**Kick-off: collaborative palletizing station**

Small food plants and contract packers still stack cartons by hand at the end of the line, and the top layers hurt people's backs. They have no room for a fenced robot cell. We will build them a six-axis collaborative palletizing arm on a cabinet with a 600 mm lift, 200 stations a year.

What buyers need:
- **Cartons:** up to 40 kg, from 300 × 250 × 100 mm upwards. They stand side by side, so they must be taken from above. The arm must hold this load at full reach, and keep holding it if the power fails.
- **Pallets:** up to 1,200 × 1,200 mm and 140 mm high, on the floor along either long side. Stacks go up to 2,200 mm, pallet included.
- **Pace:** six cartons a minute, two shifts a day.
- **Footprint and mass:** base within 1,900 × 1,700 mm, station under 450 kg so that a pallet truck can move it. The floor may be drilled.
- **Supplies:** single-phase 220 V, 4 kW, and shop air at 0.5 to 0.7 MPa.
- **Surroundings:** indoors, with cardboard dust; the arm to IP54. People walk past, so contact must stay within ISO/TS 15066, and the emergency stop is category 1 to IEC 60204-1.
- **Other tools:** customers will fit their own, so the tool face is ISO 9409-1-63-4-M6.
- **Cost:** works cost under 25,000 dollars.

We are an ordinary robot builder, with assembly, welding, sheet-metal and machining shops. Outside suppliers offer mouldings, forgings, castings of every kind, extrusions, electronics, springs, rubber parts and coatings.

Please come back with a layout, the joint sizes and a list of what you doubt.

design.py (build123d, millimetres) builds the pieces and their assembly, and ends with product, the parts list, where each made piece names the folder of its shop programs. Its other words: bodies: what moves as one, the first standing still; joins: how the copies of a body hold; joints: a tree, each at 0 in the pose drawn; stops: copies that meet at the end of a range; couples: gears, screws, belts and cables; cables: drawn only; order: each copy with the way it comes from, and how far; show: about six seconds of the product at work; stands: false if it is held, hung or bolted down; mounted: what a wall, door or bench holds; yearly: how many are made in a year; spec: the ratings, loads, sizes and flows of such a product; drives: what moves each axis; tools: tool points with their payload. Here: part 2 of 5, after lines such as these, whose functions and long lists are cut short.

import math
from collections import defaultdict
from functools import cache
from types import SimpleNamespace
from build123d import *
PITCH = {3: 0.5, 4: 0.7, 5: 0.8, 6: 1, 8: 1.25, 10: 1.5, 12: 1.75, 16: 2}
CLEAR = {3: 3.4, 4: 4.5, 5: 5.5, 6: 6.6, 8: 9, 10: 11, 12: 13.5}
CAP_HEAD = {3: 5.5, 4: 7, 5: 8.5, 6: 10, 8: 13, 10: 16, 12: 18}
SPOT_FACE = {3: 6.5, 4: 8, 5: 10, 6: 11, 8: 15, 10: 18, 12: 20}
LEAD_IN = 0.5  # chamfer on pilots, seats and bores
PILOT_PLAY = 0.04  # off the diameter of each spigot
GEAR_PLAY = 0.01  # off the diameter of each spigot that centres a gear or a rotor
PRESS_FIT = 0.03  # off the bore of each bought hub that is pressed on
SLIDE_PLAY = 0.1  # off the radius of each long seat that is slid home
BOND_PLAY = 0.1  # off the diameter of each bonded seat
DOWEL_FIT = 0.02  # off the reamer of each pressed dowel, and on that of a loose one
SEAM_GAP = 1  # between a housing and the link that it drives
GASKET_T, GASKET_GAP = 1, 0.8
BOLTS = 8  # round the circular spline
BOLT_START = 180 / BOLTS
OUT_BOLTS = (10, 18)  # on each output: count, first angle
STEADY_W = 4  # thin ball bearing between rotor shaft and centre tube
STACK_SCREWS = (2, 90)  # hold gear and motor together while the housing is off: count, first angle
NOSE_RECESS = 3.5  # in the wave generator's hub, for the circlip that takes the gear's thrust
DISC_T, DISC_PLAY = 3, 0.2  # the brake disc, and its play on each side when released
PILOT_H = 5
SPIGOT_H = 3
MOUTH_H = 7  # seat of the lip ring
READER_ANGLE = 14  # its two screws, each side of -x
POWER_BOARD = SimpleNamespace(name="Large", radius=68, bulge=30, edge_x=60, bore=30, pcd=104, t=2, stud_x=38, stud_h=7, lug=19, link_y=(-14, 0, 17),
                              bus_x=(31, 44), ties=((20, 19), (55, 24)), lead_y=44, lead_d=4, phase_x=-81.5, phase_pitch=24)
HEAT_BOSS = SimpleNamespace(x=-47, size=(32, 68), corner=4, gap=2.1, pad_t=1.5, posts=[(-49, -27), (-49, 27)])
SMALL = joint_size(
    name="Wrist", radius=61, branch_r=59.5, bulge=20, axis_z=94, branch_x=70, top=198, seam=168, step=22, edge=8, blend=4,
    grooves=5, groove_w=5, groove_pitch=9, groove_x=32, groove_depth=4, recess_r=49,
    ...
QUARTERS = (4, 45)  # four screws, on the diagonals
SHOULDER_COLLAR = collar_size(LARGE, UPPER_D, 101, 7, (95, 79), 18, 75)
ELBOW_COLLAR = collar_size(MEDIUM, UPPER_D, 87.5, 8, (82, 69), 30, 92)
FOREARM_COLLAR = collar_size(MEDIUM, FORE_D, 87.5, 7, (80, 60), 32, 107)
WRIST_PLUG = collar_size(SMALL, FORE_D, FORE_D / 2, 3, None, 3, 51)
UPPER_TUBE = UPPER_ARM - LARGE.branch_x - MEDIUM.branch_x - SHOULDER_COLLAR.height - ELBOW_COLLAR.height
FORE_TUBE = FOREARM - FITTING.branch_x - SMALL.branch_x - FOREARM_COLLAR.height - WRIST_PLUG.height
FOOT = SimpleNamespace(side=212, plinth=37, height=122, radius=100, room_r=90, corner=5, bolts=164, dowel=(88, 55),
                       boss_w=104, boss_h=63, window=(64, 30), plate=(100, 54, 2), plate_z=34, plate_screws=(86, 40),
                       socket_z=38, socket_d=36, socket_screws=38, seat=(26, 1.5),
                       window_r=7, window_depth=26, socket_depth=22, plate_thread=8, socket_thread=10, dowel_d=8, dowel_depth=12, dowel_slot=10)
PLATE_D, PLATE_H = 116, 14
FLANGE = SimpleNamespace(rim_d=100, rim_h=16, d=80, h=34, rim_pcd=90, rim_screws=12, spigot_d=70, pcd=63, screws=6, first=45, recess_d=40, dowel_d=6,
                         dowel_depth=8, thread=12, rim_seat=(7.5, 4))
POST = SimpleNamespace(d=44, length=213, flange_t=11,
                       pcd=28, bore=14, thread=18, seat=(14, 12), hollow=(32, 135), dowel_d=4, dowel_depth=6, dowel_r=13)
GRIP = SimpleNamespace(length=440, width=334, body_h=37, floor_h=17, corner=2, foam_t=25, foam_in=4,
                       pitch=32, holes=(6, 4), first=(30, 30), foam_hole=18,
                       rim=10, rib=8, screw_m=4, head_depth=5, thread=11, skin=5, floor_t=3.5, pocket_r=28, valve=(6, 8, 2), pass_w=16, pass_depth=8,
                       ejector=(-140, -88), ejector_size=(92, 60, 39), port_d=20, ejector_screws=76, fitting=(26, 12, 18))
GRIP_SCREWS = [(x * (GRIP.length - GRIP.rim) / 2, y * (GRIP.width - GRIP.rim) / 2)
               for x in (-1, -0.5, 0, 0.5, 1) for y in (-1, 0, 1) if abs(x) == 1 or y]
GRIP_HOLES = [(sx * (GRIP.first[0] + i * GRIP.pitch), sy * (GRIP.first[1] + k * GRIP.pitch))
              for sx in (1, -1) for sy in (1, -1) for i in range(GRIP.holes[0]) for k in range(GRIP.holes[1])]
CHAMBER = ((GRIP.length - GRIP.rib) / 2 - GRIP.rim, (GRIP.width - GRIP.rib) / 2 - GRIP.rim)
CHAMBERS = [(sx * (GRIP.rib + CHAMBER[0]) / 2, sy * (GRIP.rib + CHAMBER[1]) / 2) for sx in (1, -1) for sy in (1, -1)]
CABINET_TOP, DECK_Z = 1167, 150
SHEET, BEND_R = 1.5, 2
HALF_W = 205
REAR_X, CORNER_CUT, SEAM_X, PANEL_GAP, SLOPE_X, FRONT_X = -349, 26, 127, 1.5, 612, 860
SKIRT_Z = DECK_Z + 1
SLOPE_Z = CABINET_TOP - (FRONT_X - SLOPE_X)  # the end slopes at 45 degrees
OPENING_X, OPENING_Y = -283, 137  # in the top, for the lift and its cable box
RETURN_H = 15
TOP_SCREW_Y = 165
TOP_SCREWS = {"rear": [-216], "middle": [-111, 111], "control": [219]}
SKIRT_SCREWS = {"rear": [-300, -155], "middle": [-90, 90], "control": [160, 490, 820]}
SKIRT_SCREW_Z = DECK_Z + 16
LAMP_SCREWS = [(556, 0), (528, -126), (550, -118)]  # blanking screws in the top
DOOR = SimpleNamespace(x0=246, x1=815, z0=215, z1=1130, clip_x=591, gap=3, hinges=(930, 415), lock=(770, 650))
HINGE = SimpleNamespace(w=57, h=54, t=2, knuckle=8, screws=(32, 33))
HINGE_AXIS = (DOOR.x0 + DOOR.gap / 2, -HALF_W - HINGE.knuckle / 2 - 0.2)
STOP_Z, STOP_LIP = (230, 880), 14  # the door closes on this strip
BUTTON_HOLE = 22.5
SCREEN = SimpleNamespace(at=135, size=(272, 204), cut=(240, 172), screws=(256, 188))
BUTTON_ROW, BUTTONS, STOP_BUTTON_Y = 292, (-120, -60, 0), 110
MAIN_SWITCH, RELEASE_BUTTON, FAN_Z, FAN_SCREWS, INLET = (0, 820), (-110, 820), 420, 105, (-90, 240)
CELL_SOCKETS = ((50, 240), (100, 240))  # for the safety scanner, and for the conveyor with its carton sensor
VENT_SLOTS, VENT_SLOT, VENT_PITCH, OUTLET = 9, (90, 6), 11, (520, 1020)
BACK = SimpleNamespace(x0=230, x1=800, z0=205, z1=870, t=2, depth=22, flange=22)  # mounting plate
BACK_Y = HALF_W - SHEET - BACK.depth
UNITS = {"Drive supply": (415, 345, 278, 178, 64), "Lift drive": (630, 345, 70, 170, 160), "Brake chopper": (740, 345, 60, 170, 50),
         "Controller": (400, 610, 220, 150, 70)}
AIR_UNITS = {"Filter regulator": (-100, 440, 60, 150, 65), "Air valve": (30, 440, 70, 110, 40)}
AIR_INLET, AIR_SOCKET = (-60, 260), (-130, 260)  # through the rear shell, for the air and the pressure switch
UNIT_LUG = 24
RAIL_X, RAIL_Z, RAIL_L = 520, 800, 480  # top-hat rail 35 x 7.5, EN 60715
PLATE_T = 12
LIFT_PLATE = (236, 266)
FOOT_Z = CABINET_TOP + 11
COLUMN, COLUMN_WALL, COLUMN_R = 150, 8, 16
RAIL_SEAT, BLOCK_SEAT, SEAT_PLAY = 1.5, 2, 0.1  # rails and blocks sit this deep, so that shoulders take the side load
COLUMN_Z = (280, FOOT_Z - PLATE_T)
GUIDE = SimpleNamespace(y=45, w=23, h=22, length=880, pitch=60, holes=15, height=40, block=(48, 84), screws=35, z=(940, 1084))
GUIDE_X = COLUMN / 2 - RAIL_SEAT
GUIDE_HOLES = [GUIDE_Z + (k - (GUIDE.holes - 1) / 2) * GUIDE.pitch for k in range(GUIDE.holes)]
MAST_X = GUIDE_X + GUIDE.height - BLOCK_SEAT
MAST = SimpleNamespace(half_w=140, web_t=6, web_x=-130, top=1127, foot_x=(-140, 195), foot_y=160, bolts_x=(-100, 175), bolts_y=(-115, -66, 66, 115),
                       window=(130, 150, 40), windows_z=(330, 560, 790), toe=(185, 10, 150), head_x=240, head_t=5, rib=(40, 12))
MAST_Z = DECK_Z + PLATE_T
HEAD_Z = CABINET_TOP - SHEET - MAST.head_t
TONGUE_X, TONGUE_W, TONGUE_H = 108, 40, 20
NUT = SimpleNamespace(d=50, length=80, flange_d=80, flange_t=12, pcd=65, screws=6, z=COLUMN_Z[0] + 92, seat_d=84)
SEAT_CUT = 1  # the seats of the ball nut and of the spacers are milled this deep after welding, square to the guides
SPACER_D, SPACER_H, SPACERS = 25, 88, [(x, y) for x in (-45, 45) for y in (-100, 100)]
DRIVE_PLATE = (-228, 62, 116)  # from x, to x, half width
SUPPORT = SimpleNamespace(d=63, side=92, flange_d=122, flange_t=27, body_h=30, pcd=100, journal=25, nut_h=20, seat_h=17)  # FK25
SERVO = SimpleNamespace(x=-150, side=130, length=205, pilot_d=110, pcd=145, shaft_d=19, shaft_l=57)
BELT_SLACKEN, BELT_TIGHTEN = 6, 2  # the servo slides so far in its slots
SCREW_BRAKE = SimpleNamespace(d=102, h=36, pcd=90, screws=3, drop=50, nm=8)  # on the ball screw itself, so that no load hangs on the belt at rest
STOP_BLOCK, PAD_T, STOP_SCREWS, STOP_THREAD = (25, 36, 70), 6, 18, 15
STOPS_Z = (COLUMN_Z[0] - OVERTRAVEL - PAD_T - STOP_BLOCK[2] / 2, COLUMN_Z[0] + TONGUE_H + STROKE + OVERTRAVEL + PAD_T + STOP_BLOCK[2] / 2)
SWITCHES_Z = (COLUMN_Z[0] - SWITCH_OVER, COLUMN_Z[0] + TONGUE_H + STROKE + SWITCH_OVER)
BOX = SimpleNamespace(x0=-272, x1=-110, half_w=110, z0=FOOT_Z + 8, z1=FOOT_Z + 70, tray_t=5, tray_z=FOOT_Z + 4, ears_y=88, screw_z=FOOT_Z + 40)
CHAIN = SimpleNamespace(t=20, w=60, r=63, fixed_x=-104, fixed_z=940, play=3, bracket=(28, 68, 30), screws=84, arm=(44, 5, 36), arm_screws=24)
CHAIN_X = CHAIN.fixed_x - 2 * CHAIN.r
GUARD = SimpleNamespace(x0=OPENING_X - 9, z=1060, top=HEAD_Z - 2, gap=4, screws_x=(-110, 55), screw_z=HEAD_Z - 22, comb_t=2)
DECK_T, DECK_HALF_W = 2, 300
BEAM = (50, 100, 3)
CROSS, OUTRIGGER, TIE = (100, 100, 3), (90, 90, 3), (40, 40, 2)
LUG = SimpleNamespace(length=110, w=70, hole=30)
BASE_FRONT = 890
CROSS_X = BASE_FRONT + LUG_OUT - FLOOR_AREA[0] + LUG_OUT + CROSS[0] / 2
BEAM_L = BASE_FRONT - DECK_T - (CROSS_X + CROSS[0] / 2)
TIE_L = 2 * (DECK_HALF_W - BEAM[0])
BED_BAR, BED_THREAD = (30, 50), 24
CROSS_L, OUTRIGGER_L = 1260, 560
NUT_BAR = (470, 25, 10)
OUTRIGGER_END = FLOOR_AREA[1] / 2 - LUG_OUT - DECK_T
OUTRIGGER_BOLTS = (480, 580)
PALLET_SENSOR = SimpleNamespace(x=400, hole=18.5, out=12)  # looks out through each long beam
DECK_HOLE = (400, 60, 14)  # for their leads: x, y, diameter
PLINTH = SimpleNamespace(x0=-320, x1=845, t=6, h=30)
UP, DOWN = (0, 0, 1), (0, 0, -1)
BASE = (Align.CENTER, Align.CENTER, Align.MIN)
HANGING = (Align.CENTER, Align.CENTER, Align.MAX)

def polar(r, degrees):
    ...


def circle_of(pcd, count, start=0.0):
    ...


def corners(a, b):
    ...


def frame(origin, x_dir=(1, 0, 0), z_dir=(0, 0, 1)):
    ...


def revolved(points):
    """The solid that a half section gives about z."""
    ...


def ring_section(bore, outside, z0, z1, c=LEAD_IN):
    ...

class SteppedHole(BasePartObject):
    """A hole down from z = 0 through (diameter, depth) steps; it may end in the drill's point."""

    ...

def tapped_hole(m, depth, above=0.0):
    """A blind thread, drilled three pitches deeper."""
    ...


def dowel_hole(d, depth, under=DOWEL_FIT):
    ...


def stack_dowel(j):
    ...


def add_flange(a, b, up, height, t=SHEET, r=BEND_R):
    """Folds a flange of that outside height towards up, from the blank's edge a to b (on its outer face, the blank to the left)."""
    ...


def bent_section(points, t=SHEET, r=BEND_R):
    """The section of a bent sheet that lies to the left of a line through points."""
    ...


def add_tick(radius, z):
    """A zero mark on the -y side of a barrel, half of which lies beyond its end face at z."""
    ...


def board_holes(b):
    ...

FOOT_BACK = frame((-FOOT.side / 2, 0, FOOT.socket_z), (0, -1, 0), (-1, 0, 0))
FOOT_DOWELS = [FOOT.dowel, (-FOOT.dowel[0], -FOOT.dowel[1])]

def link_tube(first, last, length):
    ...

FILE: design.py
def make_upper_arm_tube():
    return link_tube(SHOULDER_COLLAR, ELBOW_COLLAR, UPPER_TUBE)


def make_forearm_tube():
    return link_tube(FOREARM_COLLAR, WRIST_PLUG, FORE_TUBE)


# ================================================================ tool
RIM_SCREWS = circle_of(FLANGE.rim_pcd, FLANGE.rim_screws, 180 / FLANGE.rim_screws)
TOOL_SCREWS = circle_of(FLANGE.pcd, FLANGE.screws, FLANGE.first)
TOOL_THREADS = TOOL_SCREWS + circle_of(FLANGE.pcd, 2, FLANGE.first + 90)
POST_SCREWS = circle_of(POST.pcd, 4)
POST_DOWEL = polar(POST.dowel_r, 45)


def output_plate_section():
    spigot = (FLANGE.spigot_d - PILOT_PLAY) / 2
    return [(SMALL.pilot_d / 2, -PLATE_H - SPIGOT_H, LEAD_IN), (spigot, -PLATE_H - SPIGOT_H, LEAD_IN), (spigot, -PLATE_H),
            (PLATE_D / 2, -PLATE_H, 3), (PLATE_D / 2, 0, LEAD_IN), (SMALL.pilot_d / 2, 0, LEAD_IN)]


def make_output_plate():
    with BuildPart() as part:
        add(revolved(output_plate_section()))
        with Locations(*circle_of(SMALL.out_pcd, *OUT_BOLTS)):
            Hole(SMALL.out_m / 2)
        with Locations(*RIM_SCREWS):
            Hole(2)
        with Locations((SMALL.out_pcd / 2, 0)):
            dowel_hole(SMALL.dowel_d, SMALL.dowel_depth)
        add_tick(PLATE_D / 2, 0)
    return part.part


def tool_flange_section():
    """The tool face is z = 0."""
    f = FLANGE
    return [(f.recess_d / 2, 0, LEAD_IN), (f.d / 2, 0, 1), (f.d / 2, f.h - f.rim_h), (f.rim_d / 2, f.h - f.rim_h, LEAD_IN), (f.rim_d / 2, f.h, LEAD_IN),
            (f.spigot_d / 2, f.h, LEAD_IN), (f.spigot_d / 2, f.h - SPIGOT_H - 1), (10, f.h - SPIGOT_H - 1, LEAD_IN), (10, 6, LEAD_IN), (f.recess_d / 2, 6)]


def make_tool_flange():
    f = FLANGE
    with BuildPart() as part:
        add(revolved(tool_flange_section()))
        with Locations(Rot(180, 0, 0)):
            with Locations(*[(x, y, f.rim_h - f.h) for x, y in RIM_SCREWS]):
                SteppedHole(f.rim_seat, (CLEAR[4], f.rim_h))
            with Locations(*[(x, -y) for x, y in TOOL_THREADS]):
                tapped_hole(6, f.thread)
            with Locations((f.pcd / 2, 0)):
                dowel_hole(f.dowel_d, f.dowel_depth, 0)
    return part.part


def post_section():
    spigot, foot = (FLANGE.recess_d - PILOT_PLAY) / 2, -POST.length
    return [(0, foot - PILOT_H), (POST.bore / 2 - PILOT_PLAY / 2, foot - PILOT_H, LEAD_IN), (POST.bore / 2 - PILOT_PLAY / 2, foot), (POST.d / 2, foot, LEAD_IN),
            (POST.d / 2, -POST.flange_t, 1), (FLANGE.d / 2, -POST.flange_t, 1), (FLANGE.d / 2, 0, 1), (spigot, 0), (spigot, PILOT_H, LEAD_IN),
            (POST.hollow[0] / 2, PILOT_H, LEAD_IN), (POST.hollow[0] / 2, -POST.hollow[1]), (0, -POST.hollow[1])]


def make_post():
    with BuildPart() as part:
        add(revolved(post_section()))
        with Locations(*TOOL_SCREWS):
            Hole(CLEAR[6] / 2)
        with Locations((FLANGE.pcd / 2, 0)):
            Hole((FLANGE.dowel_d - DOWEL_FIT) / 2)
        with Locations(Pos(0, 0, -POST.length) * Rot(180, 0, 0)):
            with Locations(*POST_SCREWS):
                tapped_hole(8, POST.thread)
            with Locations((POST_DOWEL[0], -POST_DOWEL[1])):
                dowel_hole(POST.dowel_d, POST.dowel_depth)
    return part.part


def chambers():
    """Four vacuum chambers between a cross of ribs; their round corners leave a hub for the post."""
    with BuildSketch() as plan:
        with Locations(*CHAMBERS):
            RectangleRounded(*CHAMBER, GRIP.pocket_r)
    return plan.sketch


PASSES = [(0, CHAMBERS[0][1]), (0, -CHAMBERS[0][1]), (CHAMBERS[0][0], 0), (-CHAMBERS[0][0], 0)]  # through the ribs, from chamber to chamber
EJECTOR_SCREWS = [(GRIP.ejector[0] + side * GRIP.ejector_screws / 2, GRIP.ejector[1]) for side in (-1, 1)]


def make_gripper_body():
    """Its top is z = 0."""
    g = GRIP
    with BuildPart() as part:
        with BuildSketch():
            RectangleRounded(g.length, g.width, g.corner)
        extrude(amount=-g.body_h)
        extrude(Plane.XY.offset(-g.body_h) * chambers(), amount=g.body_h - g.skin, mode=Mode.SUBTRACT)
        for x, y in PASSES:
            with Locations(Pos(x, y, -g.body_h) * Rot(0, 0, 90 * (y == 0))):
                Box(g.rib + 2, g.pass_w, g.pass_depth, align=BASE, mode=Mode.SUBTRACT)
        SteppedHole((POST.bore, PILOT_H + 2), (POST.bore - 0.5, PILOT_H + 3), point=True)
        with Locations(POST_DOWEL):
            dowel_hole(POST.dowel_d, POST.dowel_depth, -DOWEL_FIT)
        with Locations(*GRIP_SCREWS):
            SteppedHole((SPOT_FACE[g.screw_m], g.head_depth), (CLEAR[g.screw_m], g.body_h))
        with Locations(g.ejector):
            Hole(g.port_d / 2)
        with Locations(*EJECTOR_SCREWS):
            Hole(2)
        with Locations(Pos(0, 0, -g.body_h) * Rot(180, 0, 0)):
            with Locations(*POST_SCREWS):
                SteppedHole(POST.seat, (CLEAR[8], g.body_h))
    return part.part


def make_gripper_floor():
    """Its top is z = 0. Each hole of the pad has a valve that shuts when no carton covers it."""
    g = GRIP
    with BuildPart() as part:
        with BuildSketch():
            RectangleRounded(g.length, g.width, g.corner)
        extrude(amount=-g.floor_h)
        extrude(chambers(), amount=g.floor_t - g.floor_h, mode=Mode.SUBTRACT)
        with Locations(*GRIP_HOLES):
            Hole((g.valve[0] - DOWEL_FIT) / 2)
        with Locations(*GRIP_SCREWS):
            tapped_hole(g.screw_m, g.thread)
    return part.part


def make_gripper_gasket():
    with BuildPart() as part:
        with BuildSketch():
            RectangleRounded(GRIP.length - 1, GRIP.width - 1, GRIP.corner)
            add(chambers(), mode=Mode.SUBTRACT)
            with Locations(*GRIP_SCREWS):
                Circle(GRIP.screw_m / 2 + 0.5, mode=Mode.SUBTRACT)
        extrude(amount=GASKET_T)
    return part.part


def make_ejector_gasket():
    with BuildPart() as part:
        with BuildSketch():
            RectangleRounded(GRIP.ejector_size[0] - 1, GRIP.ejector_size[1] - 1, 3)
            Circle(GRIP.port_d / 2 + 1, mode=Mode.SUBTRACT)
            with Locations(*[(x - GRIP.ejector[0], 0) for x, _ in EJECTOR_SCREWS]):
                Circle(2.5, mode=Mode.SUBTRACT)
        extrude(amount=GASKET_T)
    return part.part


def make_foam_pad():
    with BuildPart() as part:
        with BuildSketch():
            RectangleRounded(GRIP.length - 2 * GRIP.foam_in, GRIP.width - 2 * GRIP.foam_in, GRIP.corner)
            with Locations(*GRIP_HOLES):
                Circle(GRIP.foam_hole / 2, mode=Mode.SUBTRACT)
        extrude(amount=GRIP.foam_t)
    return part.part


def box_section(w, h, wall, r=None):
    """A rectangular steel tube, EN 10219."""
    r = r or 2 * wall
    with BuildSketch() as section:
        RectangleRounded(w, h, r)
        RectangleRounded(w - 2 * wall, h - 2 * wall, r - wall, mode=Mode.SUBTRACT)
    return section.sketch


def flat_plate(outline, t, holes=(), windows=(), corner=0.0, slots=()):
    """A plate on z = 0. holes: (d, places); windows: (width, height, corner radius, places); slots along x: (d, travel, places)."""
    with BuildPart() as part:
        with BuildSketch() as plan:
            Polygon(*outline, align=None)
            if corner:
                fillet(plan.vertices(), corner)
            for d, places in holes:
                with Locations(*places):
                    Circle(d / 2, mode=Mode.SUBTRACT)
            for w, h, r, places in windows:
                with Locations(*places):
                    RectangleRounded(w, h, r, mode=Mode.SUBTRACT)
            for d, travel, places in slots:
                with Locations(*places):
                    SlotCenterToCenter(travel, d, mode=Mode.SUBTRACT)
        extrude(amount=t)
    return part.part


def rectangle(x0, x1, y0, y1):
    return [(x0, y0), (x1, y0), (x1, y1), (x0, y1)]


RAIL_SCREWS = [(y, z - COLUMN_Z[0]) for y in (-GUIDE.y, GUIDE.y) for z in GUIDE_HOLES]


def make_column():
    """Its +x wall has a milled seat for each of the two rails."""
    with BuildPart() as part:
        extrude(box_section(COLUMN, COLUMN, COLUMN_WALL, COLUMN_R), amount=COLUMN_Z[1] - COLUMN_Z[0])
        with Locations((GUIDE_X, -GUIDE.y), (GUIDE_X, GUIDE.y)):
            Box(2 * RAIL_SEAT, GUIDE.w + SEAT_PLAY, COLUMN_Z[1] - COLUMN_Z[0], align=(Align.MIN, Align.CENTER, Align.MIN), mode=Mode.SUBTRACT)
        with Locations(*[frame((GUIDE_X, y, z), (0, 1, 0), (1, 0, 0)) for y, z in RAIL_SCREWS]):
            SteppedHole((6, COLUMN_WALL + 1))
    return part.part


def make_lift_plate():
    x, y = LIFT_PLATE[0] / 2, LIFT_PLATE[1] / 2
    return flat_plate(rectangle(-x, x, -y, y), PLATE_T, [(12, corners(FOOT.bolts, FOOT.bolts)), (FOOT.dowel_d - DOWEL_FIT, FOOT_DOWELS), (12, [(0, 0)])], corner=4)


NUT_SCREWS = circle_of(NUT.pcd, NUT.screws, 30)


def nut_blank():
    a = COLUMN / 2 - COLUMN_WALL - SEAT_PLAY / 2
    return Pos(0, 0, -SEAT_CUT) * flat_plate(rectangle(-a, a, -a, a), PLATE_T, [(NUT.d + 0.6, [(0, 0)]), (8, NUT_SCREWS)], corner=COLUMN_R - COLUMN_WALL)


def make_nut_plate():
    """Welded into the column, high enough to leave the ball screw a free length; the nut's seat is z = 0."""
    with BuildPart() as part:
        add(nut_blank())
        Cylinder(NUT.seat_d / 2, SEAT_CUT, align=HANGING, mode=Mode.SUBTRACT)
    return part.part


def make_stop_tongue():
    """Welded to the column between the rails; it meets the stops and works the limit switches."""
    with BuildPart() as part:
        Box(TONGUE_X - COLUMN / 2, TONGUE_W, TONGUE_H, align=(Align.MIN, Align.CENTER, Align.MIN))
    return part.part


BLOCK_PLACES = [(y, z) for y in (-GUIDE.y, GUIDE.y) for z in GUIDE.z]
BLOCK_SCREWS = [(y + a, z + b) for y, z in BLOCK_PLACES for a, b in corners(GUIDE.screws, GUIDE.screws)]
STOP_HOLES = [(side * STOP_SCREWS / 2, z) for z in STOPS_Z for side in (-1, 1)]
SWITCH_HOLES = [(0, z) for z in SWITCHES_Z]
MAST_WINDOWS = (170, 200, 30, [(0, 470), (0, 720)])
BLOCK_PADS = [(y, sum(GUIDE.z) / 2) for y in (-GUIDE.y, GUIDE.y)]
BLOCK_PAD = (GUIDE.block[0] + SEAT_PLAY, GUIDE.z[1] - GUIDE.z[0] + GUIDE.block[1] + 20)  # runs out at the top
BLOCK_PAD_R = 7


def mast_blank():
    return flat_plate(rectangle(-MAST.half_w, MAST.half_w, MAST_Z, MAST.top), PLATE_T, [(CLEAR[6], BLOCK_SCREWS), (CLEAR[8], STOP_HOLES), (12, SWITCH_HOLES)], [MAST_WINDOWS])


def make_mast_plate():
    """Lies flat: x across, y up the mast; its top, with the milled seats of the guide blocks, faces the column."""
    with BuildPart() as part:
        add(mast_blank())
        with BuildSketch(Plane.XY.offset(PLATE_T)):
            with Locations(*BLOCK_PADS):
                RectangleRounded(*BLOCK_PAD, BLOCK_PAD_R)
        extrude(amount=-BLOCK_SEAT, mode=Mode.SUBTRACT)
    return part.part


def make_mast_rib():
    """Stands on edge behind each pair of guide blocks; its foot is y = 0."""
    return flat_plate(rectangle(-MAST.half_w, MAST.half_w, 0, MAST.rib[0]), MAST.rib[1])


GUARD_X = COLUMN / 2 + GUARD.gap
GUARD_SCREWS = [(x, GUARD.screw_z) for x in GUARD.screws_x]
CLINCH_HOLE = {4: 5.4, 5: 6.4}  # for self-clinching nuts


def make_guard_comb():
    """Welded on top of the mast plate, which is z = 0. The rails run through its two notches, and its flange closes the control cabinet."""
    deep, half, t, back = GUIDE_X + GUIDE.h + GUARD.gap, GUIDE.w / 2 + GUARD.gap, GUARD.comb_t, MAST_X + PLATE_T
    notches = [p for y in (GUIDE.y, -GUIDE.y) for p in ((GUARD_X, y + half), (deep, y + half), (deep, y - half), (GUARD_X, y - half))]
    y = MAST.half_w - SHEET - 1
    with BuildPart() as part:
        add(flat_plate([(GUARD_X, -y), (back, -y), (back, y), (GUARD_X, y), *notches], t))
        add_flange((back, -y, 0), (back, y, 0), UP, GUARD.top - MAST.top, t)
    return part.part


def guard_places(side, depth=0.0):
    return [frame((x, side * (MAST.half_w + depth), z), (-side, 0, 0), (0, side, 0)) for x, z in GUARD_SCREWS]


def guard(side):
    """Half of the tray round the column and the energy chain, with a wall at the back and one that is screwed to a mast web."""
    x0, x1, y, z = GUARD.x0 + SHEET + BEND_R, MAST_X - 1, MAST.half_w - SHEET - BEND_R, GUARD.z - SHEET
    a, b, slot, height = CHAIN_X - CHAIN.t / 2 - CHAIN.play, CHAIN_X + CHAIN.t / 2 + CHAIN.play, CHAIN.w / 2 + CHAIN.play, GUARD.top - GUARD.z + SHEET
    outline = [(x0, 0.5), (a, 0.5), (a, slot), (b, slot), (b, 0.5), (-GUARD_X, 0.5), (-GUARD_X, GUARD_X), (x1, GUARD_X), (x1, y), (x0, y)]
    with BuildPart() as part:
        with BuildSketch(Plane.XY.offset(z)):
            Polygon(*[(p, side * q) for p, q in outline][::side], align=None)
        extrude(amount=SHEET)
        for ends in ([(x1, y), (x0 + 2, y)], [(x0, y - 2), (x0, 0.5)]):
            add_flange(*[(p, side * q, z) for p, q in ends[::side]], UP, height)
        sheet_holes(CLINCH_HOLE[5], guard_places(side))
    return part.part


def make_near_guard():
    return guard(-1)


def make_far_guard():
    return guard(1)


ARM_SCREWS = [(CHAIN.fixed_x + side * CHAIN.arm_screws / 2, CHAIN.fixed_z + CHAIN.arm[2] - 10) for side in (-1, 1)]


def arm_places(depth=0.0):
    return [frame((x, side * (MAST.half_w + depth), z), (-side, 0, 0), (0, side, 0)) for side in (-1, 1) for x, z in ARM_SCREWS]


def bracket_screws(x):
    return [(x, side * CHAIN.screws / 2) for side in (-1, 1)]


def chain_opening(x):
    """In the sketch of a plate that a chain bracket hangs under: the cables' window and the bracket's two threads."""
    with BuildSketch() as plan:
        with Locations((x, 0)):
            RectangleRounded(CHAIN.t + 2, CHAIN.w + 2, 2)
        with Locations(*bracket_screws(x)):
            Circle(2.5)
    return plan.sketch


def make_chain_arm():
    """A channel between the mast's webs; the energy chain's fixed end hangs under it."""
    (w, t, height), x, z = CHAIN.arm, CHAIN.fixed_x, CHAIN.fixed_z
    y = MAST.half_w - 2 * t
    with BuildPart() as part:
        with BuildSketch(Plane.XY.offset(z)):
            Polygon(*rectangle(x - w / 2, x + w / 2, -y, y), align=None)
            add(chain_opening(x), mode=Mode.SUBTRACT)
        extrude(amount=t)
        for side in (-1, 1):
            add_flange((x + side * w / 2, side * y, z), (x - side * w / 2, side * y, z), UP, height, t, t)
        with Locations(*arm_places()):
            SteppedHole((6, t))
    return part.part


def make_mast_web():
    """Its toe runs out past the foot's front bolts."""
    front, (toe_x, nose, rise) = MAST_X + PLATE_T + 8, MAST.toe
    outline = [(MAST.web_x, MAST_Z), (toe_x, MAST_Z), (toe_x, MAST_Z + nose), (front, MAST_Z + rise), (front, HEAD_Z), (MAST.web_x, HEAD_Z)]
    return flat_plate(outline, MAST.web_t, [(CLEAR[6], ARM_SCREWS), (CLEAR[5], GUARD_SCREWS)], [(*MAST.window, [(-10, z) for z in MAST.windows_z])])


MAST_BOLTS = [(x, y) for x in MAST.bolts_x for y in MAST.bolts_y]


def foot_blank():
    return flat_plate(rectangle(*MAST.foot_x, -MAST.foot_y, MAST.foot_y), PLATE_T, [(CLEAR[12], MAST_BOLTS), (10, SPACERS), (110, [(0, 0)])], corner=10)


def make_mast_foot():
    with BuildPart() as part:
        add(foot_blank())
        with Locations(*[(x, y, PLATE_T) for x, y in SPACERS]):
            SteppedHole((SPACER_D + 1, SEAT_CUT))
    return part.part


HEAD_HOLES = sorted({x for xs in TOP_SCREWS.values() for x in xs})


def make_head_rail():
    """On top of each mast web; the cabinet's top is screwed to it. y = 0 is its row of threads."""
    return flat_plate(rectangle(-MAST.head_x, MAST.head_x, OPENING_Y - TOP_SCREW_Y, TOP_SCREW_Y - OPENING_Y), MAST.head_t,
                      [(5, [(x, 0) for x in HEAD_HOLES])], corner=4)


SUPPORT_SCREWS = circle_of(SUPPORT.pcd, *QUARTERS)
BRAKE_SCREWS = circle_of(SCREW_BRAKE.pcd, SCREW_BRAKE.screws)
SERVO_SCREWS = [(SERVO.x + x, y) for x, y in circle_of(SERVO.pcd, *QUARTERS)]


def make_drive_plate():
    """The servo sits in slots, by which the belt is tensioned."""
    (x0, x1, y), travel, shift = DRIVE_PLATE, BELT_SLACKEN + BELT_TIGHTEN, (BELT_SLACKEN - BELT_TIGHTEN) / 2
    return flat_plate(rectangle(x0, x1, -y, y), PLATE_T,
                      [(SUPPORT.d + 2, [(0, 0)]), (10, SUPPORT_SCREWS), (5, BRAKE_SCREWS), (CLEAR[10], SPACERS)], corner=10,
                      slots=[(SERVO.pilot_d + 0.6, travel, [(SERVO.x + shift, 0)]), (CLEAR[8], travel, [(a + shift, b) for a, b in SERVO_SCREWS])])


def bearing_seat_section():
    return ring_section(SUPPORT.d + SLIDE_PLAY, SUPPORT.flange_d, 0, SUPPORT.seat_h)


def make_bearing_seat():
    """Raises the fixed bearing, so that its lock nut clears the belt."""
    return drilled(revolved(bearing_seat_section()), ([Pos(x, y, SUPPORT.seat_h) for x, y in SUPPORT_SCREWS], (CLEAR[10], SUPPORT.seat_h)))


def spacer_section():
    return [(CLEAR[10] / 2, 0), (SPACER_D / 2, 0, LEAD_IN), (SPACER_D / 2, SPACER_H, LEAD_IN), (CLEAR[10] / 2, SPACER_H)]


def make_spacer():
    return revolved(spacer_section())


def make_stop_block():
    """Its back, on the mast plate, is z = 0."""
    with BuildPart() as part:
        Box(STOP_BLOCK[1], STOP_BLOCK[2], STOP_BLOCK[0], align=HANGING)
        with Locations((-STOP_SCREWS / 2, 0), (STOP_SCREWS / 2, 0)):
            tapped_hole(8, STOP_THREAD)
    return part.part


BOX_SCREWS = [(side * BOX.ears_y, BOX.screw_z) for side in (-1, 1)]
TRAY_X = (BOX.x0 + SHEET, -FOOT.side / 2)
TRAY_HALF_W = BOX.half_w - SHEET - BEND_R - 1


def make_cable_tray():
    """Hangs on the foot's socket screws and carries the energy chain's moving end and the black box."""
    t, z, x0, x1, y = BOX.tray_t, BOX.tray_z, *TRAY_X, TRAY_HALF_W
    with BuildPart() as part:
        with BuildSketch(Plane.XY.offset(z)):
            Polygon(*rectangle(x0 + 2 * t, x1 - 2 * t, -y, y), align=None)
            add(chain_opening(CHAIN_X), mode=Mode.SUBTRACT)
        extrude(amount=t)
        add_flange((x1 - 2 * t, -FOOT.boss_w / 2 + 6, z), (x1 - 2 * t, FOOT.boss_w / 2 - 6, z), (0, 0, 1), FOOT_Z + FOOT.boss_h - z, t, t)
        for y0, y1 in ((y, 2 * BOX.ears_y - y), (y - 2 * BOX.ears_y, -y)):
            add_flange((x0 + 2 * t, y0, z), (x0 + 2 * t, y1, z), (0, 0, 1), BOX.screw_z + 10 - z, t, t)
        with Locations(Pos(0, 0, FOOT_Z) * FOOT_BACK * Pos(0, 0, t)):
            SteppedHole((FOOT.socket_d - 6, t))
            with Locations(*corners(FOOT.socket_screws, FOOT.socket_screws)):
                SteppedHole((CLEAR[4], t))
        with Locations(*[frame((x0, y, z), (0, -1, 0), (-1, 0, 0)) for y, z in BOX_SCREWS]):
            SteppedHole((5, t))
    return part.part


HOSE_PORT = (-170, BOX.z0 + 32, 29)  # in the far side of the box: x, z, diameter

def make_cable_box():
    """The black cover beside the foot: a top with three flanges."""
    x0, x1, y, z, down = BOX.x0 + SHEET + BEND_R, BOX.x1, BOX.half_w - SHEET - BEND_R, BOX.z1, (0, 0, -1)
    with BuildPart() as part:
        with BuildSketch(Plane.XY.offset(z)):
            Polygon(*rectangle(x0, x1, -y, y), align=None)
        extrude(amount=-SHEET)
        for a, b in (((x1, -y), (x0 + 2, -y)), ((x0, 2 - y), (x0, y - 2)), ((x0 + 2, y), (x1, y))):
            add_flange((*a, z), (*b, z), down, BOX.z1 - BOX.z0)
        with Locations(*[frame((BOX.x0, y, z), (0, -1, 0), (-1, 0, 0)) for y, z in BOX_SCREWS]):
            SteppedHole((CLEAR[5], SHEET))
        with Locations(frame((HOSE_PORT[0], BOX.half_w, HOSE_PORT[1]), z_dir=(0, 1, 0))):
            SteppedHole((HOSE_PORT[2], SHEET))
    return part.part


# ================================================================ base frame
def beam(section, length, holes=()):
    """A tube along x about its middle, standing on its narrow side. holes: (d, x) in its top wall."""
    with BuildPart() as part:
        extrude(Plane.YZ * box_section(*section), amount=length / 2, both=True)
        for d, x in holes:
            with Locations((x, 0, section[1] / 2)):
                SteppedHole((d, section[2] + 1))
    return part.part


BEAM_X = BASE_FRONT - DECK_T - BEAM_L / 2
SENSOR_HOLE = frame((PALLET_SENSOR.x - BEAM_X, -BEAM[0] / 2, 0), z_dir=(0, -1, 0))


def make_long_beam():
    return drilled(beam(BEAM, BEAM_L), ([SENSOR_HOLE], (PALLET_SENSOR.hole, BEAM[0])))


def make_tie():
    return beam(TIE, TIE_L)


CROSS_HOLES = [side * y for y in OUTRIGGER_BOLTS for side in (-1, 1)]
OUTRIGGER_Y = OUTRIGGER_END - OUTRIGGER_L / 2
OUTRIGGER_TAPS = [y - OUTRIGGER_Y for y in OUTRIGGER_BOLTS]


def make_cross_beam():
    return beam(CROSS, CROSS_L, [(CLEAR[8], y) for y in CROSS_HOLES])


def make_outrigger():
    """Its two holes take both screws only when it is pushed in."""
    return beam(OUTRIGGER, OUTRIGGER_L, [(CLEAR[8], x) for x in OUTRIGGER_TAPS])


def make_nut_bar():
    """Welded in at the outrigger's open end, from where it reaches out under the two holes."""
    length, w, t = NUT_BAR
    return flat_plate(rectangle(-OUTRIGGER_L / 2, length - OUTRIGGER_L / 2, -w / 2, w / 2), t, [(8, [(x, 0) for x in OUTRIGGER_TAPS])])


def make_beam_cap():
    return flat_plate(rectangle(-BEAM[0] / 2, BEAM[0] / 2, -BEAM[1] / 2, BEAM[1] / 2), DECK_T, corner=2 * BEAM[2])


def make_outrigger_cap():
    return flat_plate(rectangle(-OUTRIGGER[0] / 2, OUTRIGGER[0] / 2, -OUTRIGGER[1] / 2, OUTRIGGER[1] / 2), DECK_T, corner=2 * OUTRIGGER[2])


def make_bed_bar():
    """Takes the mast's bolts; its top is z = 0."""
    with BuildPart() as part:
        Box(TIE_L, *BED_BAR, align=HANGING)
        with Locations(*[(y, 0) for y in MAST.bolts_y]):
            tapped_hole(12, BED_THREAD)
    return part.part


def make_foot_lug():
    """Its thread is at the origin, and it reaches back under the frame along -x."""
    return flat_plate(rectangle(LUG.hole - LUG.length, LUG.hole, -LUG.w / 2, LUG.w / 2), PLATE_T, [(16, [(0, 0)])], corner=10)


def make_deck():
    return flat_plate(rectangle(CROSS_X + CROSS[0] / 2, BASE_FRONT, -DECK_HALF_W, DECK_HALF_W), DECK_T, [(CLEAR[12] + 1, MAST_BOLTS), (DECK_HOLE[2], [DECK_HOLE[:2]])], corner=3)


PLINTH_HOLES = sorted(x for xs in SKIRT_SCREWS.values() for x in xs)


def make_plinth_rail():
    """Stands on edge on the deck; the panels are screwed to it. y = 0 is the deck."""
    return flat_plate(rectangle(PLINTH.x0, PLINTH.x1, 0, PLINTH.h), PLINTH.t, [(5, [(x, SKIRT_SCREW_Z - DECK_Z) for x in PLINTH_HOLES])])


# ================================================================ cabinet
def side_places(points, side=-1, depth=0.0):
    """Places (x, z) on a side of the cabinet, z pointing out of it; side -1 is the door's."""
    return [frame((x, side * (HALF_W - depth), z), (-side, 0, 0), (0, side, 0)) for x, z in points]


def skirt_places(section, side):
    return side_places([(x, SKIRT_SCREW_Z) for x in SKIRT_SCREWS[section]], side)


def top_places(section, sides=(-1, 1)):
    return [Pos(x, side * TOP_SCREW_Y, CABINET_TOP) for x in TOP_SCREWS[section] for side in sides]


def sheet_holes(d, places):
    with Locations(*places):
        SteppedHole((d, SHEET))


REAR_PLAN = [(-SEAM_X - PANEL_GAP, HALF_W), (REAR_X + CORNER_CUT, HALF_W), (REAR_X, HALF_W - CORNER_CUT),
             (REAR_X, CORNER_CUT - HALF_W), (REAR_X + CORNER_CUT, -HALF_W), (-SEAM_X - PANEL_GAP, -HALF_W)]


def on_rear(y, z):
    return frame((REAR_X, y, z), (0, -1, 0), (-1, 0, 0))


def air_unit_place(name):
    y, z = AIR_UNITS[name][:2]
    return on_rear(y, z) if name == "Filter regulator" else on_rear(y, z) * Pos(0, 0, -SHEET) * Rot(0, 180, 0)


def air_unit_screws(name):
    """On the face of the shell that the unit lies on."""
    return [air_unit_place(name) * Pos(*p) for p in unit_screws(*AIR_UNITS[name][2:4])]


def make_rear_shell():
    with BuildPart() as part:
        extrude(Plane.XY.offset(SKIRT_Z) * bent_section(REAR_PLAN), amount=CABINET_TOP - SHEET - SKIRT_Z, dir=(0, 0, 1))
        sheet_holes(CLEAR[5], skirt_places("rear", -1) + skirt_places("rear", 1))
        sheet_holes(CLEAR[4], [p for name in AIR_UNITS for p in air_unit_screws(name)])
        sheet_holes(BUTTON_HOLE, [on_rear(*AIR_INLET), on_rear(*AIR_SOCKET)])
    return part.part


def make_rear_top():
    x = REAR_PLAN[0][0]
    with BuildPart() as part:
        with BuildSketch() as plan:
            Polygon(*REAR_PLAN, (x, -OPENING_Y), (OPENING_X, -OPENING_Y), (OPENING_X, OPENING_Y), (x, OPENING_Y), align=None)
            fillet(plan.vertices().filter_by(lambda v: v.X < x - 1), SHEET + BEND_R)
            with Locations(*[place.position - Vector(0, 0, CABINET_TOP) for place in top_places("rear")]):
                Circle(CLEAR[5] / 2, mode=Mode.SUBTRACT)
        extrude(amount=SHEET)
    return part.part


def make_middle_panel():
    """Under the arm, on the door's side; the other is the same, turned round."""
    x, z, y, inward = SEAM_X - SHEET - BEND_R, CABINET_TOP - SHEET - BEND_R, -HALF_W, (0, 1, 0)
    low, high, notch = DECK_Z + PLINTH.h + 6, z - 32, 2
    with BuildPart() as part:
        with BuildSketch(Plane.XZ.offset(HALF_W)):
            half = [(SEAM_X, SKIRT_Z), (SEAM_X, low - notch), (x, low - notch), (x, high + notch), (SEAM_X, high + notch), (SEAM_X, z)]
            Polygon(*half, *[(-a, b) for a, b in half[::-1]], align=None)
        extrude(amount=SHEET, dir=inward)
        add_flange((-SEAM_X, y, z), (SEAM_X, y, z), inward, HALF_W - OPENING_Y)
        add_flange((x, y, high), (x, y, low), inward, RETURN_H)
        add_flange((-x, y, low), (-x, y, high), inward, RETURN_H)
        sheet_holes(CLEAR[5], skirt_places("middle", -1) + top_places("middle", (-1,)))
    return part.part


CONTROL_X = SEAM_X + PANEL_GAP
CONTROL_PROFILE = [(FRONT_X, SKIRT_Z), (FRONT_X, SLOPE_Z), (SLOPE_X, CABINET_TOP), (CONTROL_X, CABINET_TOP)]
SLOPE = frame((SLOPE_X, 0, CABINET_TOP), (0, 1, 0), (1, 0, 1))  # x across, -y down the slope
FRONT = frame((FRONT_X, 0, 0), (0, 1, 0), (1, 0, 0))  # x across, y up
HINGE_SCREWS = {side: [(HINGE_AXIS[0] + side * HINGE.screws[0] / 2, z + end * HINGE.screws[1] / 2) for z in DOOR.hinges for end in (-1, 1)] for side in (-1, 1)}


def door_outline(inset):
    d = DOOR
    clip = d.clip_x - inset * math.tan(math.radians(22.5))
    return [(d.x0 + inset, d.z0 + inset), (d.x1 - inset, d.z0 + inset), (d.x1 - inset, d.z1 - inset - (d.x1 - inset - clip)), (clip, d.z1 - inset), (d.x0 + inset, d.z1 - inset)]


def vent_places(x, y):
    return [(x, y + (k - (VENT_SLOTS - 1) / 2) * VENT_PITCH) for k in range(VENT_SLOTS)]


def control_side(with_door):
    """Lies flat, with x and y as the cabinet's x and z."""
    with BuildPart() as part:
        with BuildSketch() as plan:
            Polygon(*CONTROL_PROFILE, (CONTROL_X, SKIRT_Z), align=None)
            fillet(plan.vertices().filter_by(lambda v: v.X > CONTROL_X + 1 and v.Y > SKIRT_Z + 1), SHEET + BEND_R)
            with Locations(*[(x, SKIRT_SCREW_Z) for x in SKIRT_SCREWS["control"]]):
                Circle(CLEAR[5] / 2, mode=Mode.SUBTRACT)
            if with_door:
                Polygon(*door_outline(0), align=None, mode=Mode.SUBTRACT)
                with Locations(*HINGE_SCREWS[-1]):
                    Circle(CLINCH_HOLE[5] / 2, mode=Mode.SUBTRACT)
            else:  # the cooling air's way out
                with Locations(*vent_places(*OUTLET)):
                    SlotOverall(*VENT_SLOT, mode=Mode.SUBTRACT)
        extrude(amount=SHEET)
    return part.part


def make_door_side():
    return control_side(True)


def make_far_side():
    return control_side(False)


SLOPE_BUTTONS = [SLOPE * Pos(y, -BUTTON_ROW) for y in BUTTONS]
STOP_BUTTON = SLOPE * Pos(STOP_BUTTON_Y, -BUTTON_ROW)
SCREEN_PLACE = SLOPE * Pos(0, -SCREEN.at)
INLET_SCREWS, INLET_HOLE = 52, 50


def make_control_hood():
    """Top, slope and front of the control cabinet in one strip, welded between its sides."""
    with BuildPart() as part:
        extrude(Plane.XZ * bent_section(CONTROL_PROFILE), amount=HALF_W - SHEET, both=True)
        sheet_holes(CLEAR[5], top_places("control"))
        sheet_holes(CLINCH_HOLE[5], [Pos(x, y, CABINET_TOP) for x, y in LAMP_SCREWS])
        sheet_holes(BUTTON_HOLE, [*SLOPE_BUTTONS, STOP_BUTTON, *[FRONT * Pos(*p) for p in (MAIN_SWITCH, RELEASE_BUTTON, *CELL_SOCKETS)]])
        sheet_holes(INLET_HOLE, [FRONT * Pos(*INLET)])
        sheet_holes(CLEAR[4], [SCREEN_PLACE * Pos(*p) for p in corners(*SCREEN.screws)] + [FRONT * Pos(x, FAN_Z + y) for x, y in corners(FAN_SCREWS, FAN_SCREWS)]
                    + [FRONT * Pos(*INLET) * Pos(*p) for p in corners(INLET_SCREWS, INLET_SCREWS)])
        with BuildSketch(Plane(SCREEN_PLACE)):
            RectangleRounded(*SCREEN.cut, 3)
        extrude(amount=-SHEET, mode=Mode.SUBTRACT)
        with BuildSketch(Plane(FRONT)):
            with Locations(*vent_places(0, FAN_Z)):
                SlotOverall(*VENT_SLOT)
        extrude(amount=-SHEET, mode=Mode.SUBTRACT)
    return part.part


def make_door():
    inward, outline = (0, 1, 0), door_outline(DOOR.gap + SHEET + BEND_R)
    with BuildPart() as part:
        with BuildSketch(Plane.XZ.offset(HALF_W)):
            Polygon(*outline, align=None)
        extrude(amount=SHEET, dir=inward)
        for a, b in zip(outline, outline[1:] + outline[:1]):
            a, b = (Vector(x, -HALF_W, z) for x, z in (a, b))
            relief = (b - a).normalized()
            add_flange(b - relief, a + relief, inward, RETURN_H)
        sheet_holes(CLINCH_HOLE[5], side_places(HINGE_SCREWS[1]))
        sheet_holes(BUTTON_HOLE, side_places([DOOR.lock]))
    return part.part


def make_door_stop():
    """A Z strip inside the door's opening; the lock's cam turns behind its lip."""
    x, y0, y1 = DOOR.x1 + 2, SHEET - HALF_W, RETURN_H - HALF_W
    with BuildPart() as part:
        section = bent_section([(x - STOP_LIP - 4, y1), (x + SHEET, y1), (x + SHEET, y0), (x + 22, y0)])
        extrude(Plane.XY.offset(STOP_Z[0]) * section, amount=STOP_Z[1] - STOP_Z[0], dir=(0, 0, 1))
    return part.part


def unit_screws(w, h):
    return [(sx * (w / 2 - 12), sy * (h / 2 + UNIT_LUG - 8)) for sx, sy in ((-1, 1), (1, -1))]


RAIL_SCREW_X = (-RAIL_L / 2 + 10, RAIL_L / 2 - 10)
BACK_TAPS = ([(x + a, z + b) for x, z, w, h, _ in UNITS.values() for a, b in unit_screws(w, h)] + [(RAIL_X + x, RAIL_Z) for x in RAIL_SCREW_X])


def make_mounting_plate():
    """A hat section, spot-welded to the far side."""
    b, y = BACK, HALF_W - SHEET
    with BuildPart() as part:
        section = bent_section([(b.x1 + b.flange, y), (b.x1 - b.t, y), (b.x1 - b.t, BACK_Y + b.t), (b.x0 + b.t, BACK_Y + b.t), (b.x0 + b.t, y), (b.x0 - b.flange, y)], b.t)
        extrude(Plane.XY.offset(b.z0) * section, amount=b.z1 - b.z0, dir=(0, 0, 1))
        with Locations(*side_places(BACK_TAPS, depth=HALF_W + BACK_Y)):
            SteppedHole((CLINCH_HOLE[4], b.t))
    return part.part


# ================================================================ bought parts
def add_socket(across, z, depth):
    with BuildSketch(Plane.XY.offset(z)) as key:
        RegularPolygon(across / 2, 6, major_radius=False)
    extrude(key.sketch, amount=-depth, mode=Mode.SUBTRACT)


def shank(m, length):
    return [(0, -length), (m / 2, -length, min(0.12 * m, 0.6))]


KEY_SIZE = {3: 2.5, 4: 3, 5: 4, 6: 5, 8: 6, 10: 8, 12: 10}


def screw(standard, m, length):
    with BuildPart() as part:
        if standard == "ISO4762":
            add(revolved(shank(m, length) + [(m / 2, 0), (CAP_HEAD[m] / 2, 0), (CAP_HEAD[m] / 2, m, 0.1 * m), (0, m)]))
            add_socket(KEY_SIZE[m], m, 0.55 * m)
        elif standard == "ISO7380":
            add(revolved(shank(m, length) + [(m / 2, 0), (0.95 * m, 0), (0.95 * m, 0.08 * m), (0.86 * m, 0.22 * m), (0.45 * m, 0.55 * m), (0, 0.55 * m)]))
            add_socket(0.6 * m, 0.55 * m, 0.35 * m)
        elif standard == "ISO10642":
            add(revolved(shank(m, length) + [(m / 2, -0.62 * m), (1.12 * m, 0), (0, 0)]))
            add_socket(0.6 * m, 0, 0.45 * m)
        else:
            add(revolved(shank(m, length) + [(m / 2, 0), (0, 0)]))
            add_socket(0.5 * m, 0, 0.5 * m)
    return part.part


def nut(m, across, height):
    with BuildPart() as part:
        with BuildSketch():
            RegularPolygon(across / 2, 6, major_radius=False)
            Circle(m / 2, mode=Mode.SUBTRACT)
        extrude(amount=height)
    return part.part


def sleeve(bore, outside, z0, z1, c=LEAD_IN):
    return revolved(ring_section(bore, outside, z0, z1, c) if c else [p[:2] for p in ring_section(bore, outside, z0, z1)])


def pin(d, length):
    return revolved([(0, 0), (d / 2, 0, d / 10), (d / 2, length, d / 10), (0, length)])


def drilled(solid, *patterns):
    """patterns: (places, steps of the hole)."""
    with BuildPart() as part:
        add(solid)
        for places, *steps in patterns:
            with Locations(*places):
                SteppedHole(*steps)
    return part.part


def on_circle(pcd, count, start, z):
    return [Pos(x, y, z) for x, y in circle_of(pcd, count, start)]


def tapped(m, places, depth, pitch=None):
    """Threads of a bought part, down from each place."""
    return [{"male": False, "d": m, "pitch": pitch or PITCH[m], "from": list(p.position), "to": list((p * Pos(0, 0, -depth)).position)} for p in places]


def stud(d, pitch, z0, z1):
    return [{"male": True, "d": d, "pitch": pitch, "from": [0, 0, z0], "to": [0, 0, z1]}]


# ---------------------------------------------------------------- in the joints
# Each gear set has the pitch circle of its size. Its flanges, its short cup and its roller bearing are those of a set that is
# ordered for this joint, not a stock one, and the cup is drawn round and without teeth
def raceway(j, r):
    """The crossed rollers, which are drawn with the outer ring."""
    half = j.ring_h / 4
    return [(r, j.ring_h / 2 - half), (r - half, j.ring_h / 2), (r, j.ring_h / 2 + half)]


def roller_inner_ring(j):
    """Its back is relieved under the cup's diaphragm."""
    pilot, r, back = (j.pilot_d - PILOT_PLAY) / 2, j.ring_d / 2, j.ring_h - 1.5
    ring = revolved([(j.tube_bore / 2, -PILOT_H, LEAD_IN), (pilot, -PILOT_H, LEAD_IN), (pilot, 0), (r, 0, LEAD_IN), *raceway(j, r), (r, back, LEAD_IN),
                     (0.8 * r, back), (0.8 * r, j.ring_h / 2), (j.clamp_d / 2, j.ring_h / 2), (j.clamp_d / 2, j.ring_h),
                     (j.pilot_d / 2, j.ring_h, LEAD_IN), (j.pilot_d / 2, j.ring_h - 3), (j.tube_bore / 2, j.ring_h - 3)])
    return drilled(ring, (on_circle(j.out_pcd, *OUT_BOLTS, j.ring_h), (CLEAR[j.out_m], j.ring_h)),
                   ([Pos(j.out_pcd / 2, 0) * Rot(180, 0, 0)], (j.dowel_d + 0.04, j.dowel_depth + 1)))


def outer_ring_threads(j):
    return on_circle(j.gear_pcd, BOLTS, BOLT_START, j.z_spline - j.spline_h), j.gear_screw - (j.z_heads - j.z_spline + j.spline_h) + 3


def stack_threads(j):
    return on_circle(j.gear_pcd, *STACK_SCREWS, j.z_spline - j.spline_h), j.stack_screw - j.flange_t - j.spline_h + 3


def stack_pin_z(j):
    """The dowel's foot; its tip stands half way up the housing's ledge."""
    return j.z_ledge + j.ledge_t / 2 - j.stack_pin


def roller_outer_ring(j):
    r, top, (places, depth), (pair, reach) = j.ring_d / 2 + 0.05, j.z_spline - j.spline_h, outer_ring_threads(j), stack_threads(j)
    ring = revolved([(r, 2), (j.gear_d / 2, 2, LEAD_IN), (j.gear_d / 2, top, LEAD_IN), (j.cup_d / 2 + 4, top, LEAD_IN), (j.cup_d / 2 + 4, j.ring_h - 1),
                     (r, j.ring_h - 1), *raceway(j, r)[::-1]])
    return drilled(ring, (places, (j.gear_m, depth)), (pair, (j.stack_m, reach)), ([Pos(*stack_dowel(j), top)], (j.stack_m - DOWEL_FIT, top - stack_pin_z(j))))


def flexspline(j):
    r, pilot, hub = j.cup_d / 2, (j.pilot_d - GEAR_PLAY) / 2, j.tube_d / 2 + 4
    cup = revolved([(j.tube_bore / 2, j.ring_h - 2), (pilot, j.ring_h - 2, LEAD_IN), (pilot, j.ring_h), (r, j.ring_h, LEAD_IN), (r, j.z_web - 0.5), (r - 1, j.z_web - 0.5),
                    (r - 1, j.ring_h + 1), (j.clamp_d / 2, j.ring_h + 1), (j.clamp_d / 2, j.z_boss), (hub, j.z_boss, LEAD_IN), (hub, j.z_boss - 2.5), (j.tube_bore / 2, j.z_boss - 2.5)])
    return drilled(cup, (on_circle(j.out_pcd, *OUT_BOLTS, j.z_boss), (CLEAR[j.out_m], j.boss_t)))


def circular_spline(j):
    r, low, spigot = j.cup_d / 2 + 0.1, j.z_spline - j.spline_h, j.cup_d / 2 + 4 - GEAR_PLAY / 2
    ring = revolved([(r, low - 2, LEAD_IN), (spigot, low - 2, LEAD_IN), (spigot, low), (j.gear_d / 2, low, LEAD_IN), (j.gear_d / 2, j.z_spline, LEAD_IN),
                     (j.spigot_d / 2, j.z_spline, LEAD_IN), (j.spigot_d / 2, j.z_web - 0.5), (r, j.z_web - 0.5)])
    return drilled(ring, (on_circle(j.gear_pcd, BOLTS, BOLT_START, j.z_spline), (CLEAR[j.gear_m], j.spline_h)),
                   (on_circle(j.gear_pcd, *STACK_SCREWS, j.z_spline), (CLEAR[j.stack_m], j.spline_h)), ([Pos(*stack_dowel(j), j.z_spline)], (j.stack_m + 0.1, j.spline_h)))


def keyed(solid, j):
    """With a keyway through its bore."""
    with BuildPart() as part:
        add(solid)
        with Locations((j.nose_d / 2 - j.key_depth, 0, 0)):
            Box(j.key + 0.2, j.key + 0.02, j.top, align=(Align.MIN, Align.CENTER, Align.MIN), mode=Mode.SUBTRACT)
    return part.part


def wave_generator(j):
    """The oval plug in its thin ball bearing."""
    r, groove, bore = j.cup_d / 2 - 1.1, j.wave_h / 5, (j.nose_d - PRESS_FIT) / 2
    hub, recess = j.z_nose + NOSE_RECESS, j.nose_d / 2 + 6
    return keyed(revolved([(bore, hub, 0.3), (recess, hub), (recess, j.z_nose), (0.7 * r, j.z_nose), (0.7 * r, j.z_nose + groove), (0.9 * r, j.z_nose + groove), (0.9 * r, j.z_nose),
                           (r, j.z_nose, LEAD_IN), (r, j.z_wave, LEAD_IN), (0.9 * r, j.z_wave), (0.9 * r, j.z_wave - groove), (0.7 * r, j.z_wave - groove),
                           (0.7 * r, j.z_wave), (bore, j.z_wave, LEAD_IN)]), j)


def shaft_key(j):
    with BuildPart() as part:
        with BuildSketch():
            SlotOverall(j.key_l, j.key)
        extrude(amount=j.key)
    return part.part


def stator(j):
    """The stack with its potted end turns."""
    r, turns, z0, z1 = j.stator_d / 2 - BOND_PLAY / 2, (j.gap_d / 2 + 1.5, j.stator_d / 2 - 4), j.z_stack, j.z_stack + j.stack_h
    return revolved([(j.gap_d / 2, z0), (turns[0], z0), (turns[0], z0 - j.turns_h, 2), (turns[1], z0 - j.turns_h, 2), (turns[1], z0), (r, z0, LEAD_IN), (r, z1, LEAD_IN),
                     (turns[1], z1), (turns[1], z1 + j.turns_h, 2), (turns[0], z1 + j.turns_h, 2), (turns[0], z1), (j.gap_d / 2, z1)])


def rotor(j):
    return sleeve(j.seat_d, j.gap_d - 1.4, j.z_stack, j.z_stack + j.stack_h)


def ball_inner_ring(j):
    r, w = j.shaft_d / 2 + 0.28 * (j.bearing_d - j.shaft_d) / 2, j.bearing_w
    return revolved([(j.shaft_d / 2, 0, 0.3), (r, 0), (r, 0.3 * w), (r - 0.07 * w, w / 2), (r, 0.7 * w), (r, w), (j.shaft_d / 2, w, 0.3)])


def ball_outer_ring(j):
    """With its balls and seals."""
    section, w = (j.bearing_d - j.shaft_d) / 2, j.bearing_w
    r, land = j.shaft_d / 2 + 0.28 * section + 0.04, j.bearing_d / 2 - 0.28 * section
    return revolved([(r, 0.6), (land, 0.6), (land, 0), (j.bearing_d / 2, 0, 0.3), (j.bearing_d / 2, w, 0.3), (land, w), (land, w - 0.6), (r, w - 0.6),
                     (r, 0.7 * w), (r - 0.07 * w, w / 2), (r, 0.3 * w)])


def steady_size(j):
    return SimpleNamespace(shaft_d=j.tube_d, bearing_d=j.steady_d, bearing_w=STEADY_W)


def oil_seal(j):
    r, z0, z1 = j.shaft_d / 2, j.z_web, j.z_web + j.seal_w
    return revolved([(j.seal_d / 2 - 1.5, z0), (j.seal_d / 2, z0), (j.seal_d / 2, z1, LEAD_IN), (r + 1, z1), (r, z0 + 1.5), (r, z0 + 1), (r + 1.5, z0 + 0.5), (r + 2, z1 - 1.2),
                     (j.seal_d / 2 - 1.5, z1 - 1.2)])


def tube_seal(j):
    """In the rotor shaft's tail, with its lip on the centre tube and towards the gear."""
    r, rim, z0, z1 = (j.tube_d - PILOT_PLAY) / 2, j.steady_d / 2, j.z_steady - j.tube_seal_w, j.z_steady
    return revolved([(rim - 1, z0), (rim, z0), (rim, z1, 0.3), (r + 0.7, z1), (r, z0 + 1), (r, z0 + 0.6), (r + 0.7, z0 + 0.3), (r + 1.3, z1 - 0.9), (rim - 1, z1 - 0.9)])


def retaining_ring(bore, outside, z, t):
    """Without lugs, and open towards -x."""
    with BuildPart() as part:
        add(sleeve(bore, outside, z, z + t, 0))
        Box(outside, 3, 2 * (z + t), align=(Align.MAX, Align.CENTER, Align.MIN), mode=Mode.SUBTRACT)
    return part.part


def bore_ring(j):
    t, d, _ = j.bore_ring
    return retaining_ring(j.bearing_d - 4, d, j.z_rear - t, t)


def shaft_ring(j):
    t, d, _ = j.shaft_ring
    return retaining_ring(d, j.nose_d + 4, 0, t)


def lip_ring(j):
    """Its lip is drawn free, 0.3 into the driven link's face that it runs on."""
    r, top = j.gear_d / 2 + 0.5, SEAM_GAP + MOUTH_H
    return revolved([(r, -0.3), (r + 1, -0.3), (r + 1.5, 2), (j.mouth_d / 2, 2), (j.mouth_d / 2, top, LEAD_IN), (r, top)])


def brake_hub(j):
    """Keyed to the shaft; its neck bears on the rear bearing's inner ring, and the disc slides on its hexagon."""
    with BuildPart() as part:
        with BuildSketch(Plane.XY.offset(j.z_plate + LEAD_IN)):
            RegularPolygon(j.hex / 2, 6, major_radius=False)
        extrude(amount=j.z_hub - j.z_plate - LEAD_IN)
        with Locations((0, 0, j.z_neck)):
            Cylinder(j.seat_d / 2, j.z_hub - j.z_neck, align=BASE)
        Cylinder((j.nose_d + PILOT_PLAY) / 2, j.z_hub, align=BASE, mode=Mode.SUBTRACT)
    return keyed(part.part, j)


def disc_collar_r(j):
    return math.ceil(0.58 * j.hex) + 2


def brake_disc(j):
    """Lined on both faces; it floats between the armature and the end plate."""
    hub, r = disc_collar_r(j), j.case_pcd / 2 - 6
    with BuildPart() as part:
        add(revolved([(0, j.z_disc), (r, j.z_disc), (r, j.z_disc + DISC_T), (hub, j.z_disc + DISC_T), (hub, j.z_disc + 3 * DISC_T), (0, j.z_disc + 3 * DISC_T)]))
        with BuildSketch(Plane.XY.offset(j.z_plate)):
            RegularPolygon((j.hex + SLIDE_PLAY) / 2, 6, major_radius=False)
        extrude(amount=j.brake_h, mode=Mode.SUBTRACT)
    return part.part


def reader_screws(j):
    return [polar((j.track_d[0] + 13) / 2, 180 + side * READER_ANGLE) for side in (-1, 1)]


def board_posts(j):
    return HEAT_BOSS.posts if j.board is POWER_BOARD else []


def brake_threads(j):
    return [Pos(x, y, j.z_brake) for x, y in board_holes(j.board) + reader_screws(j) + board_posts(j)]


def brake_magnet(j):
    """Magnet, coil, springs and armature, drawn released."""
    r, rim, bore = j.case_d / 2 - 0.5, j.case_pcd / 2 - 4.5, disc_collar_r(j) + 1
    armature = j.z_disc + DISC_T + DISC_PLAY
    body = revolved([(bore, armature), (rim, armature), (rim, j.z_plate), (r, j.z_plate, LEAD_IN), (r, j.z_brake, LEAD_IN), (bore, j.z_brake, LEAD_IN)])
    return drilled(body, (on_circle(j.case_pcd, *QUARTERS, j.z_brake), (CLEAR[j.case_m], j.brake_h)), (brake_threads(j), (3, 8)))


def motor_track(j):
    return SimpleNamespace(bore=j.tail_d + PILOT_PLAY, d=j.track_d[0], z=(j.z_brake + 1, j.z_tail))


def output_track(j):
    return SimpleNamespace(bore=j.tube_end, d=j.track_d[1], z=(j.z_tail + 1, j.z_tube))


def track_screw(track):
    """Where the set screw's hole opens on the rim of an encoder's ring."""
    return frame((0, track.d / 2, sum(track.z) / 2), UP, (0, 1, 0))


def track_wall(track):
    return (track.d - track.bore) / 2


def encoder_ring(track):
    return drilled(sleeve(track.bore, track.d, *track.z, 0.3), ([track_screw(track)], (3, track_wall(track) + 1)))


def gap_pad():
    """Hangs from z = 0."""
    with BuildPart() as part:
        with BuildSketch():
            RectangleRounded(*HEAT_BOSS.size, HEAT_BOSS.corner)
        extrude(amount=-HEAT_BOSS.pad_t)
    return part.part


def encoder_reader(j):
    """One head over each magnetic ring."""
    outer, inner = j.track_d[0] / 2, j.track_d[1] / 2
    with BuildPart() as part:
        with BuildSketch(Plane.XZ.rotated((0, 0, 180 - READER_ANGLE - 9))):
            Polygon((outer + 1, j.z_brake), (outer + 12, j.z_brake), (outer + 12, j.z_brake + 4), (outer + 3, j.z_brake + 4), (outer + 3, j.z_tube + 3.5), (inner - 5, j.z_tube + 3.5),
                    (inner - 5, j.z_tube + 0.6), (inner + 1, j.z_tube + 0.6), (inner + 1, j.z_tail + 0.6), (outer + 1, j.z_tail + 0.6), align=None)
        revolve(axis=Axis.Z, revolution_arc=2 * (READER_ANGLE + 9))
        with Locations(*[(x, y, j.z_brake + 4) for x, y in reader_screws(j)]):
            SteppedHole((CLEAR[3], 4))
    return part.part


def standoff(m, height):
    with BuildPart() as part:
        with BuildSketch():
            RegularPolygon({3: 2.5, 5: 4}[m], 6, major_radius=False)
        extrude(amount=height)
        Cylinder(m / 2, 2 * m, align=HANGING)
        with Locations((0, 0, height)):
            SteppedHole((m, 2 * m + 2))
    return part.part
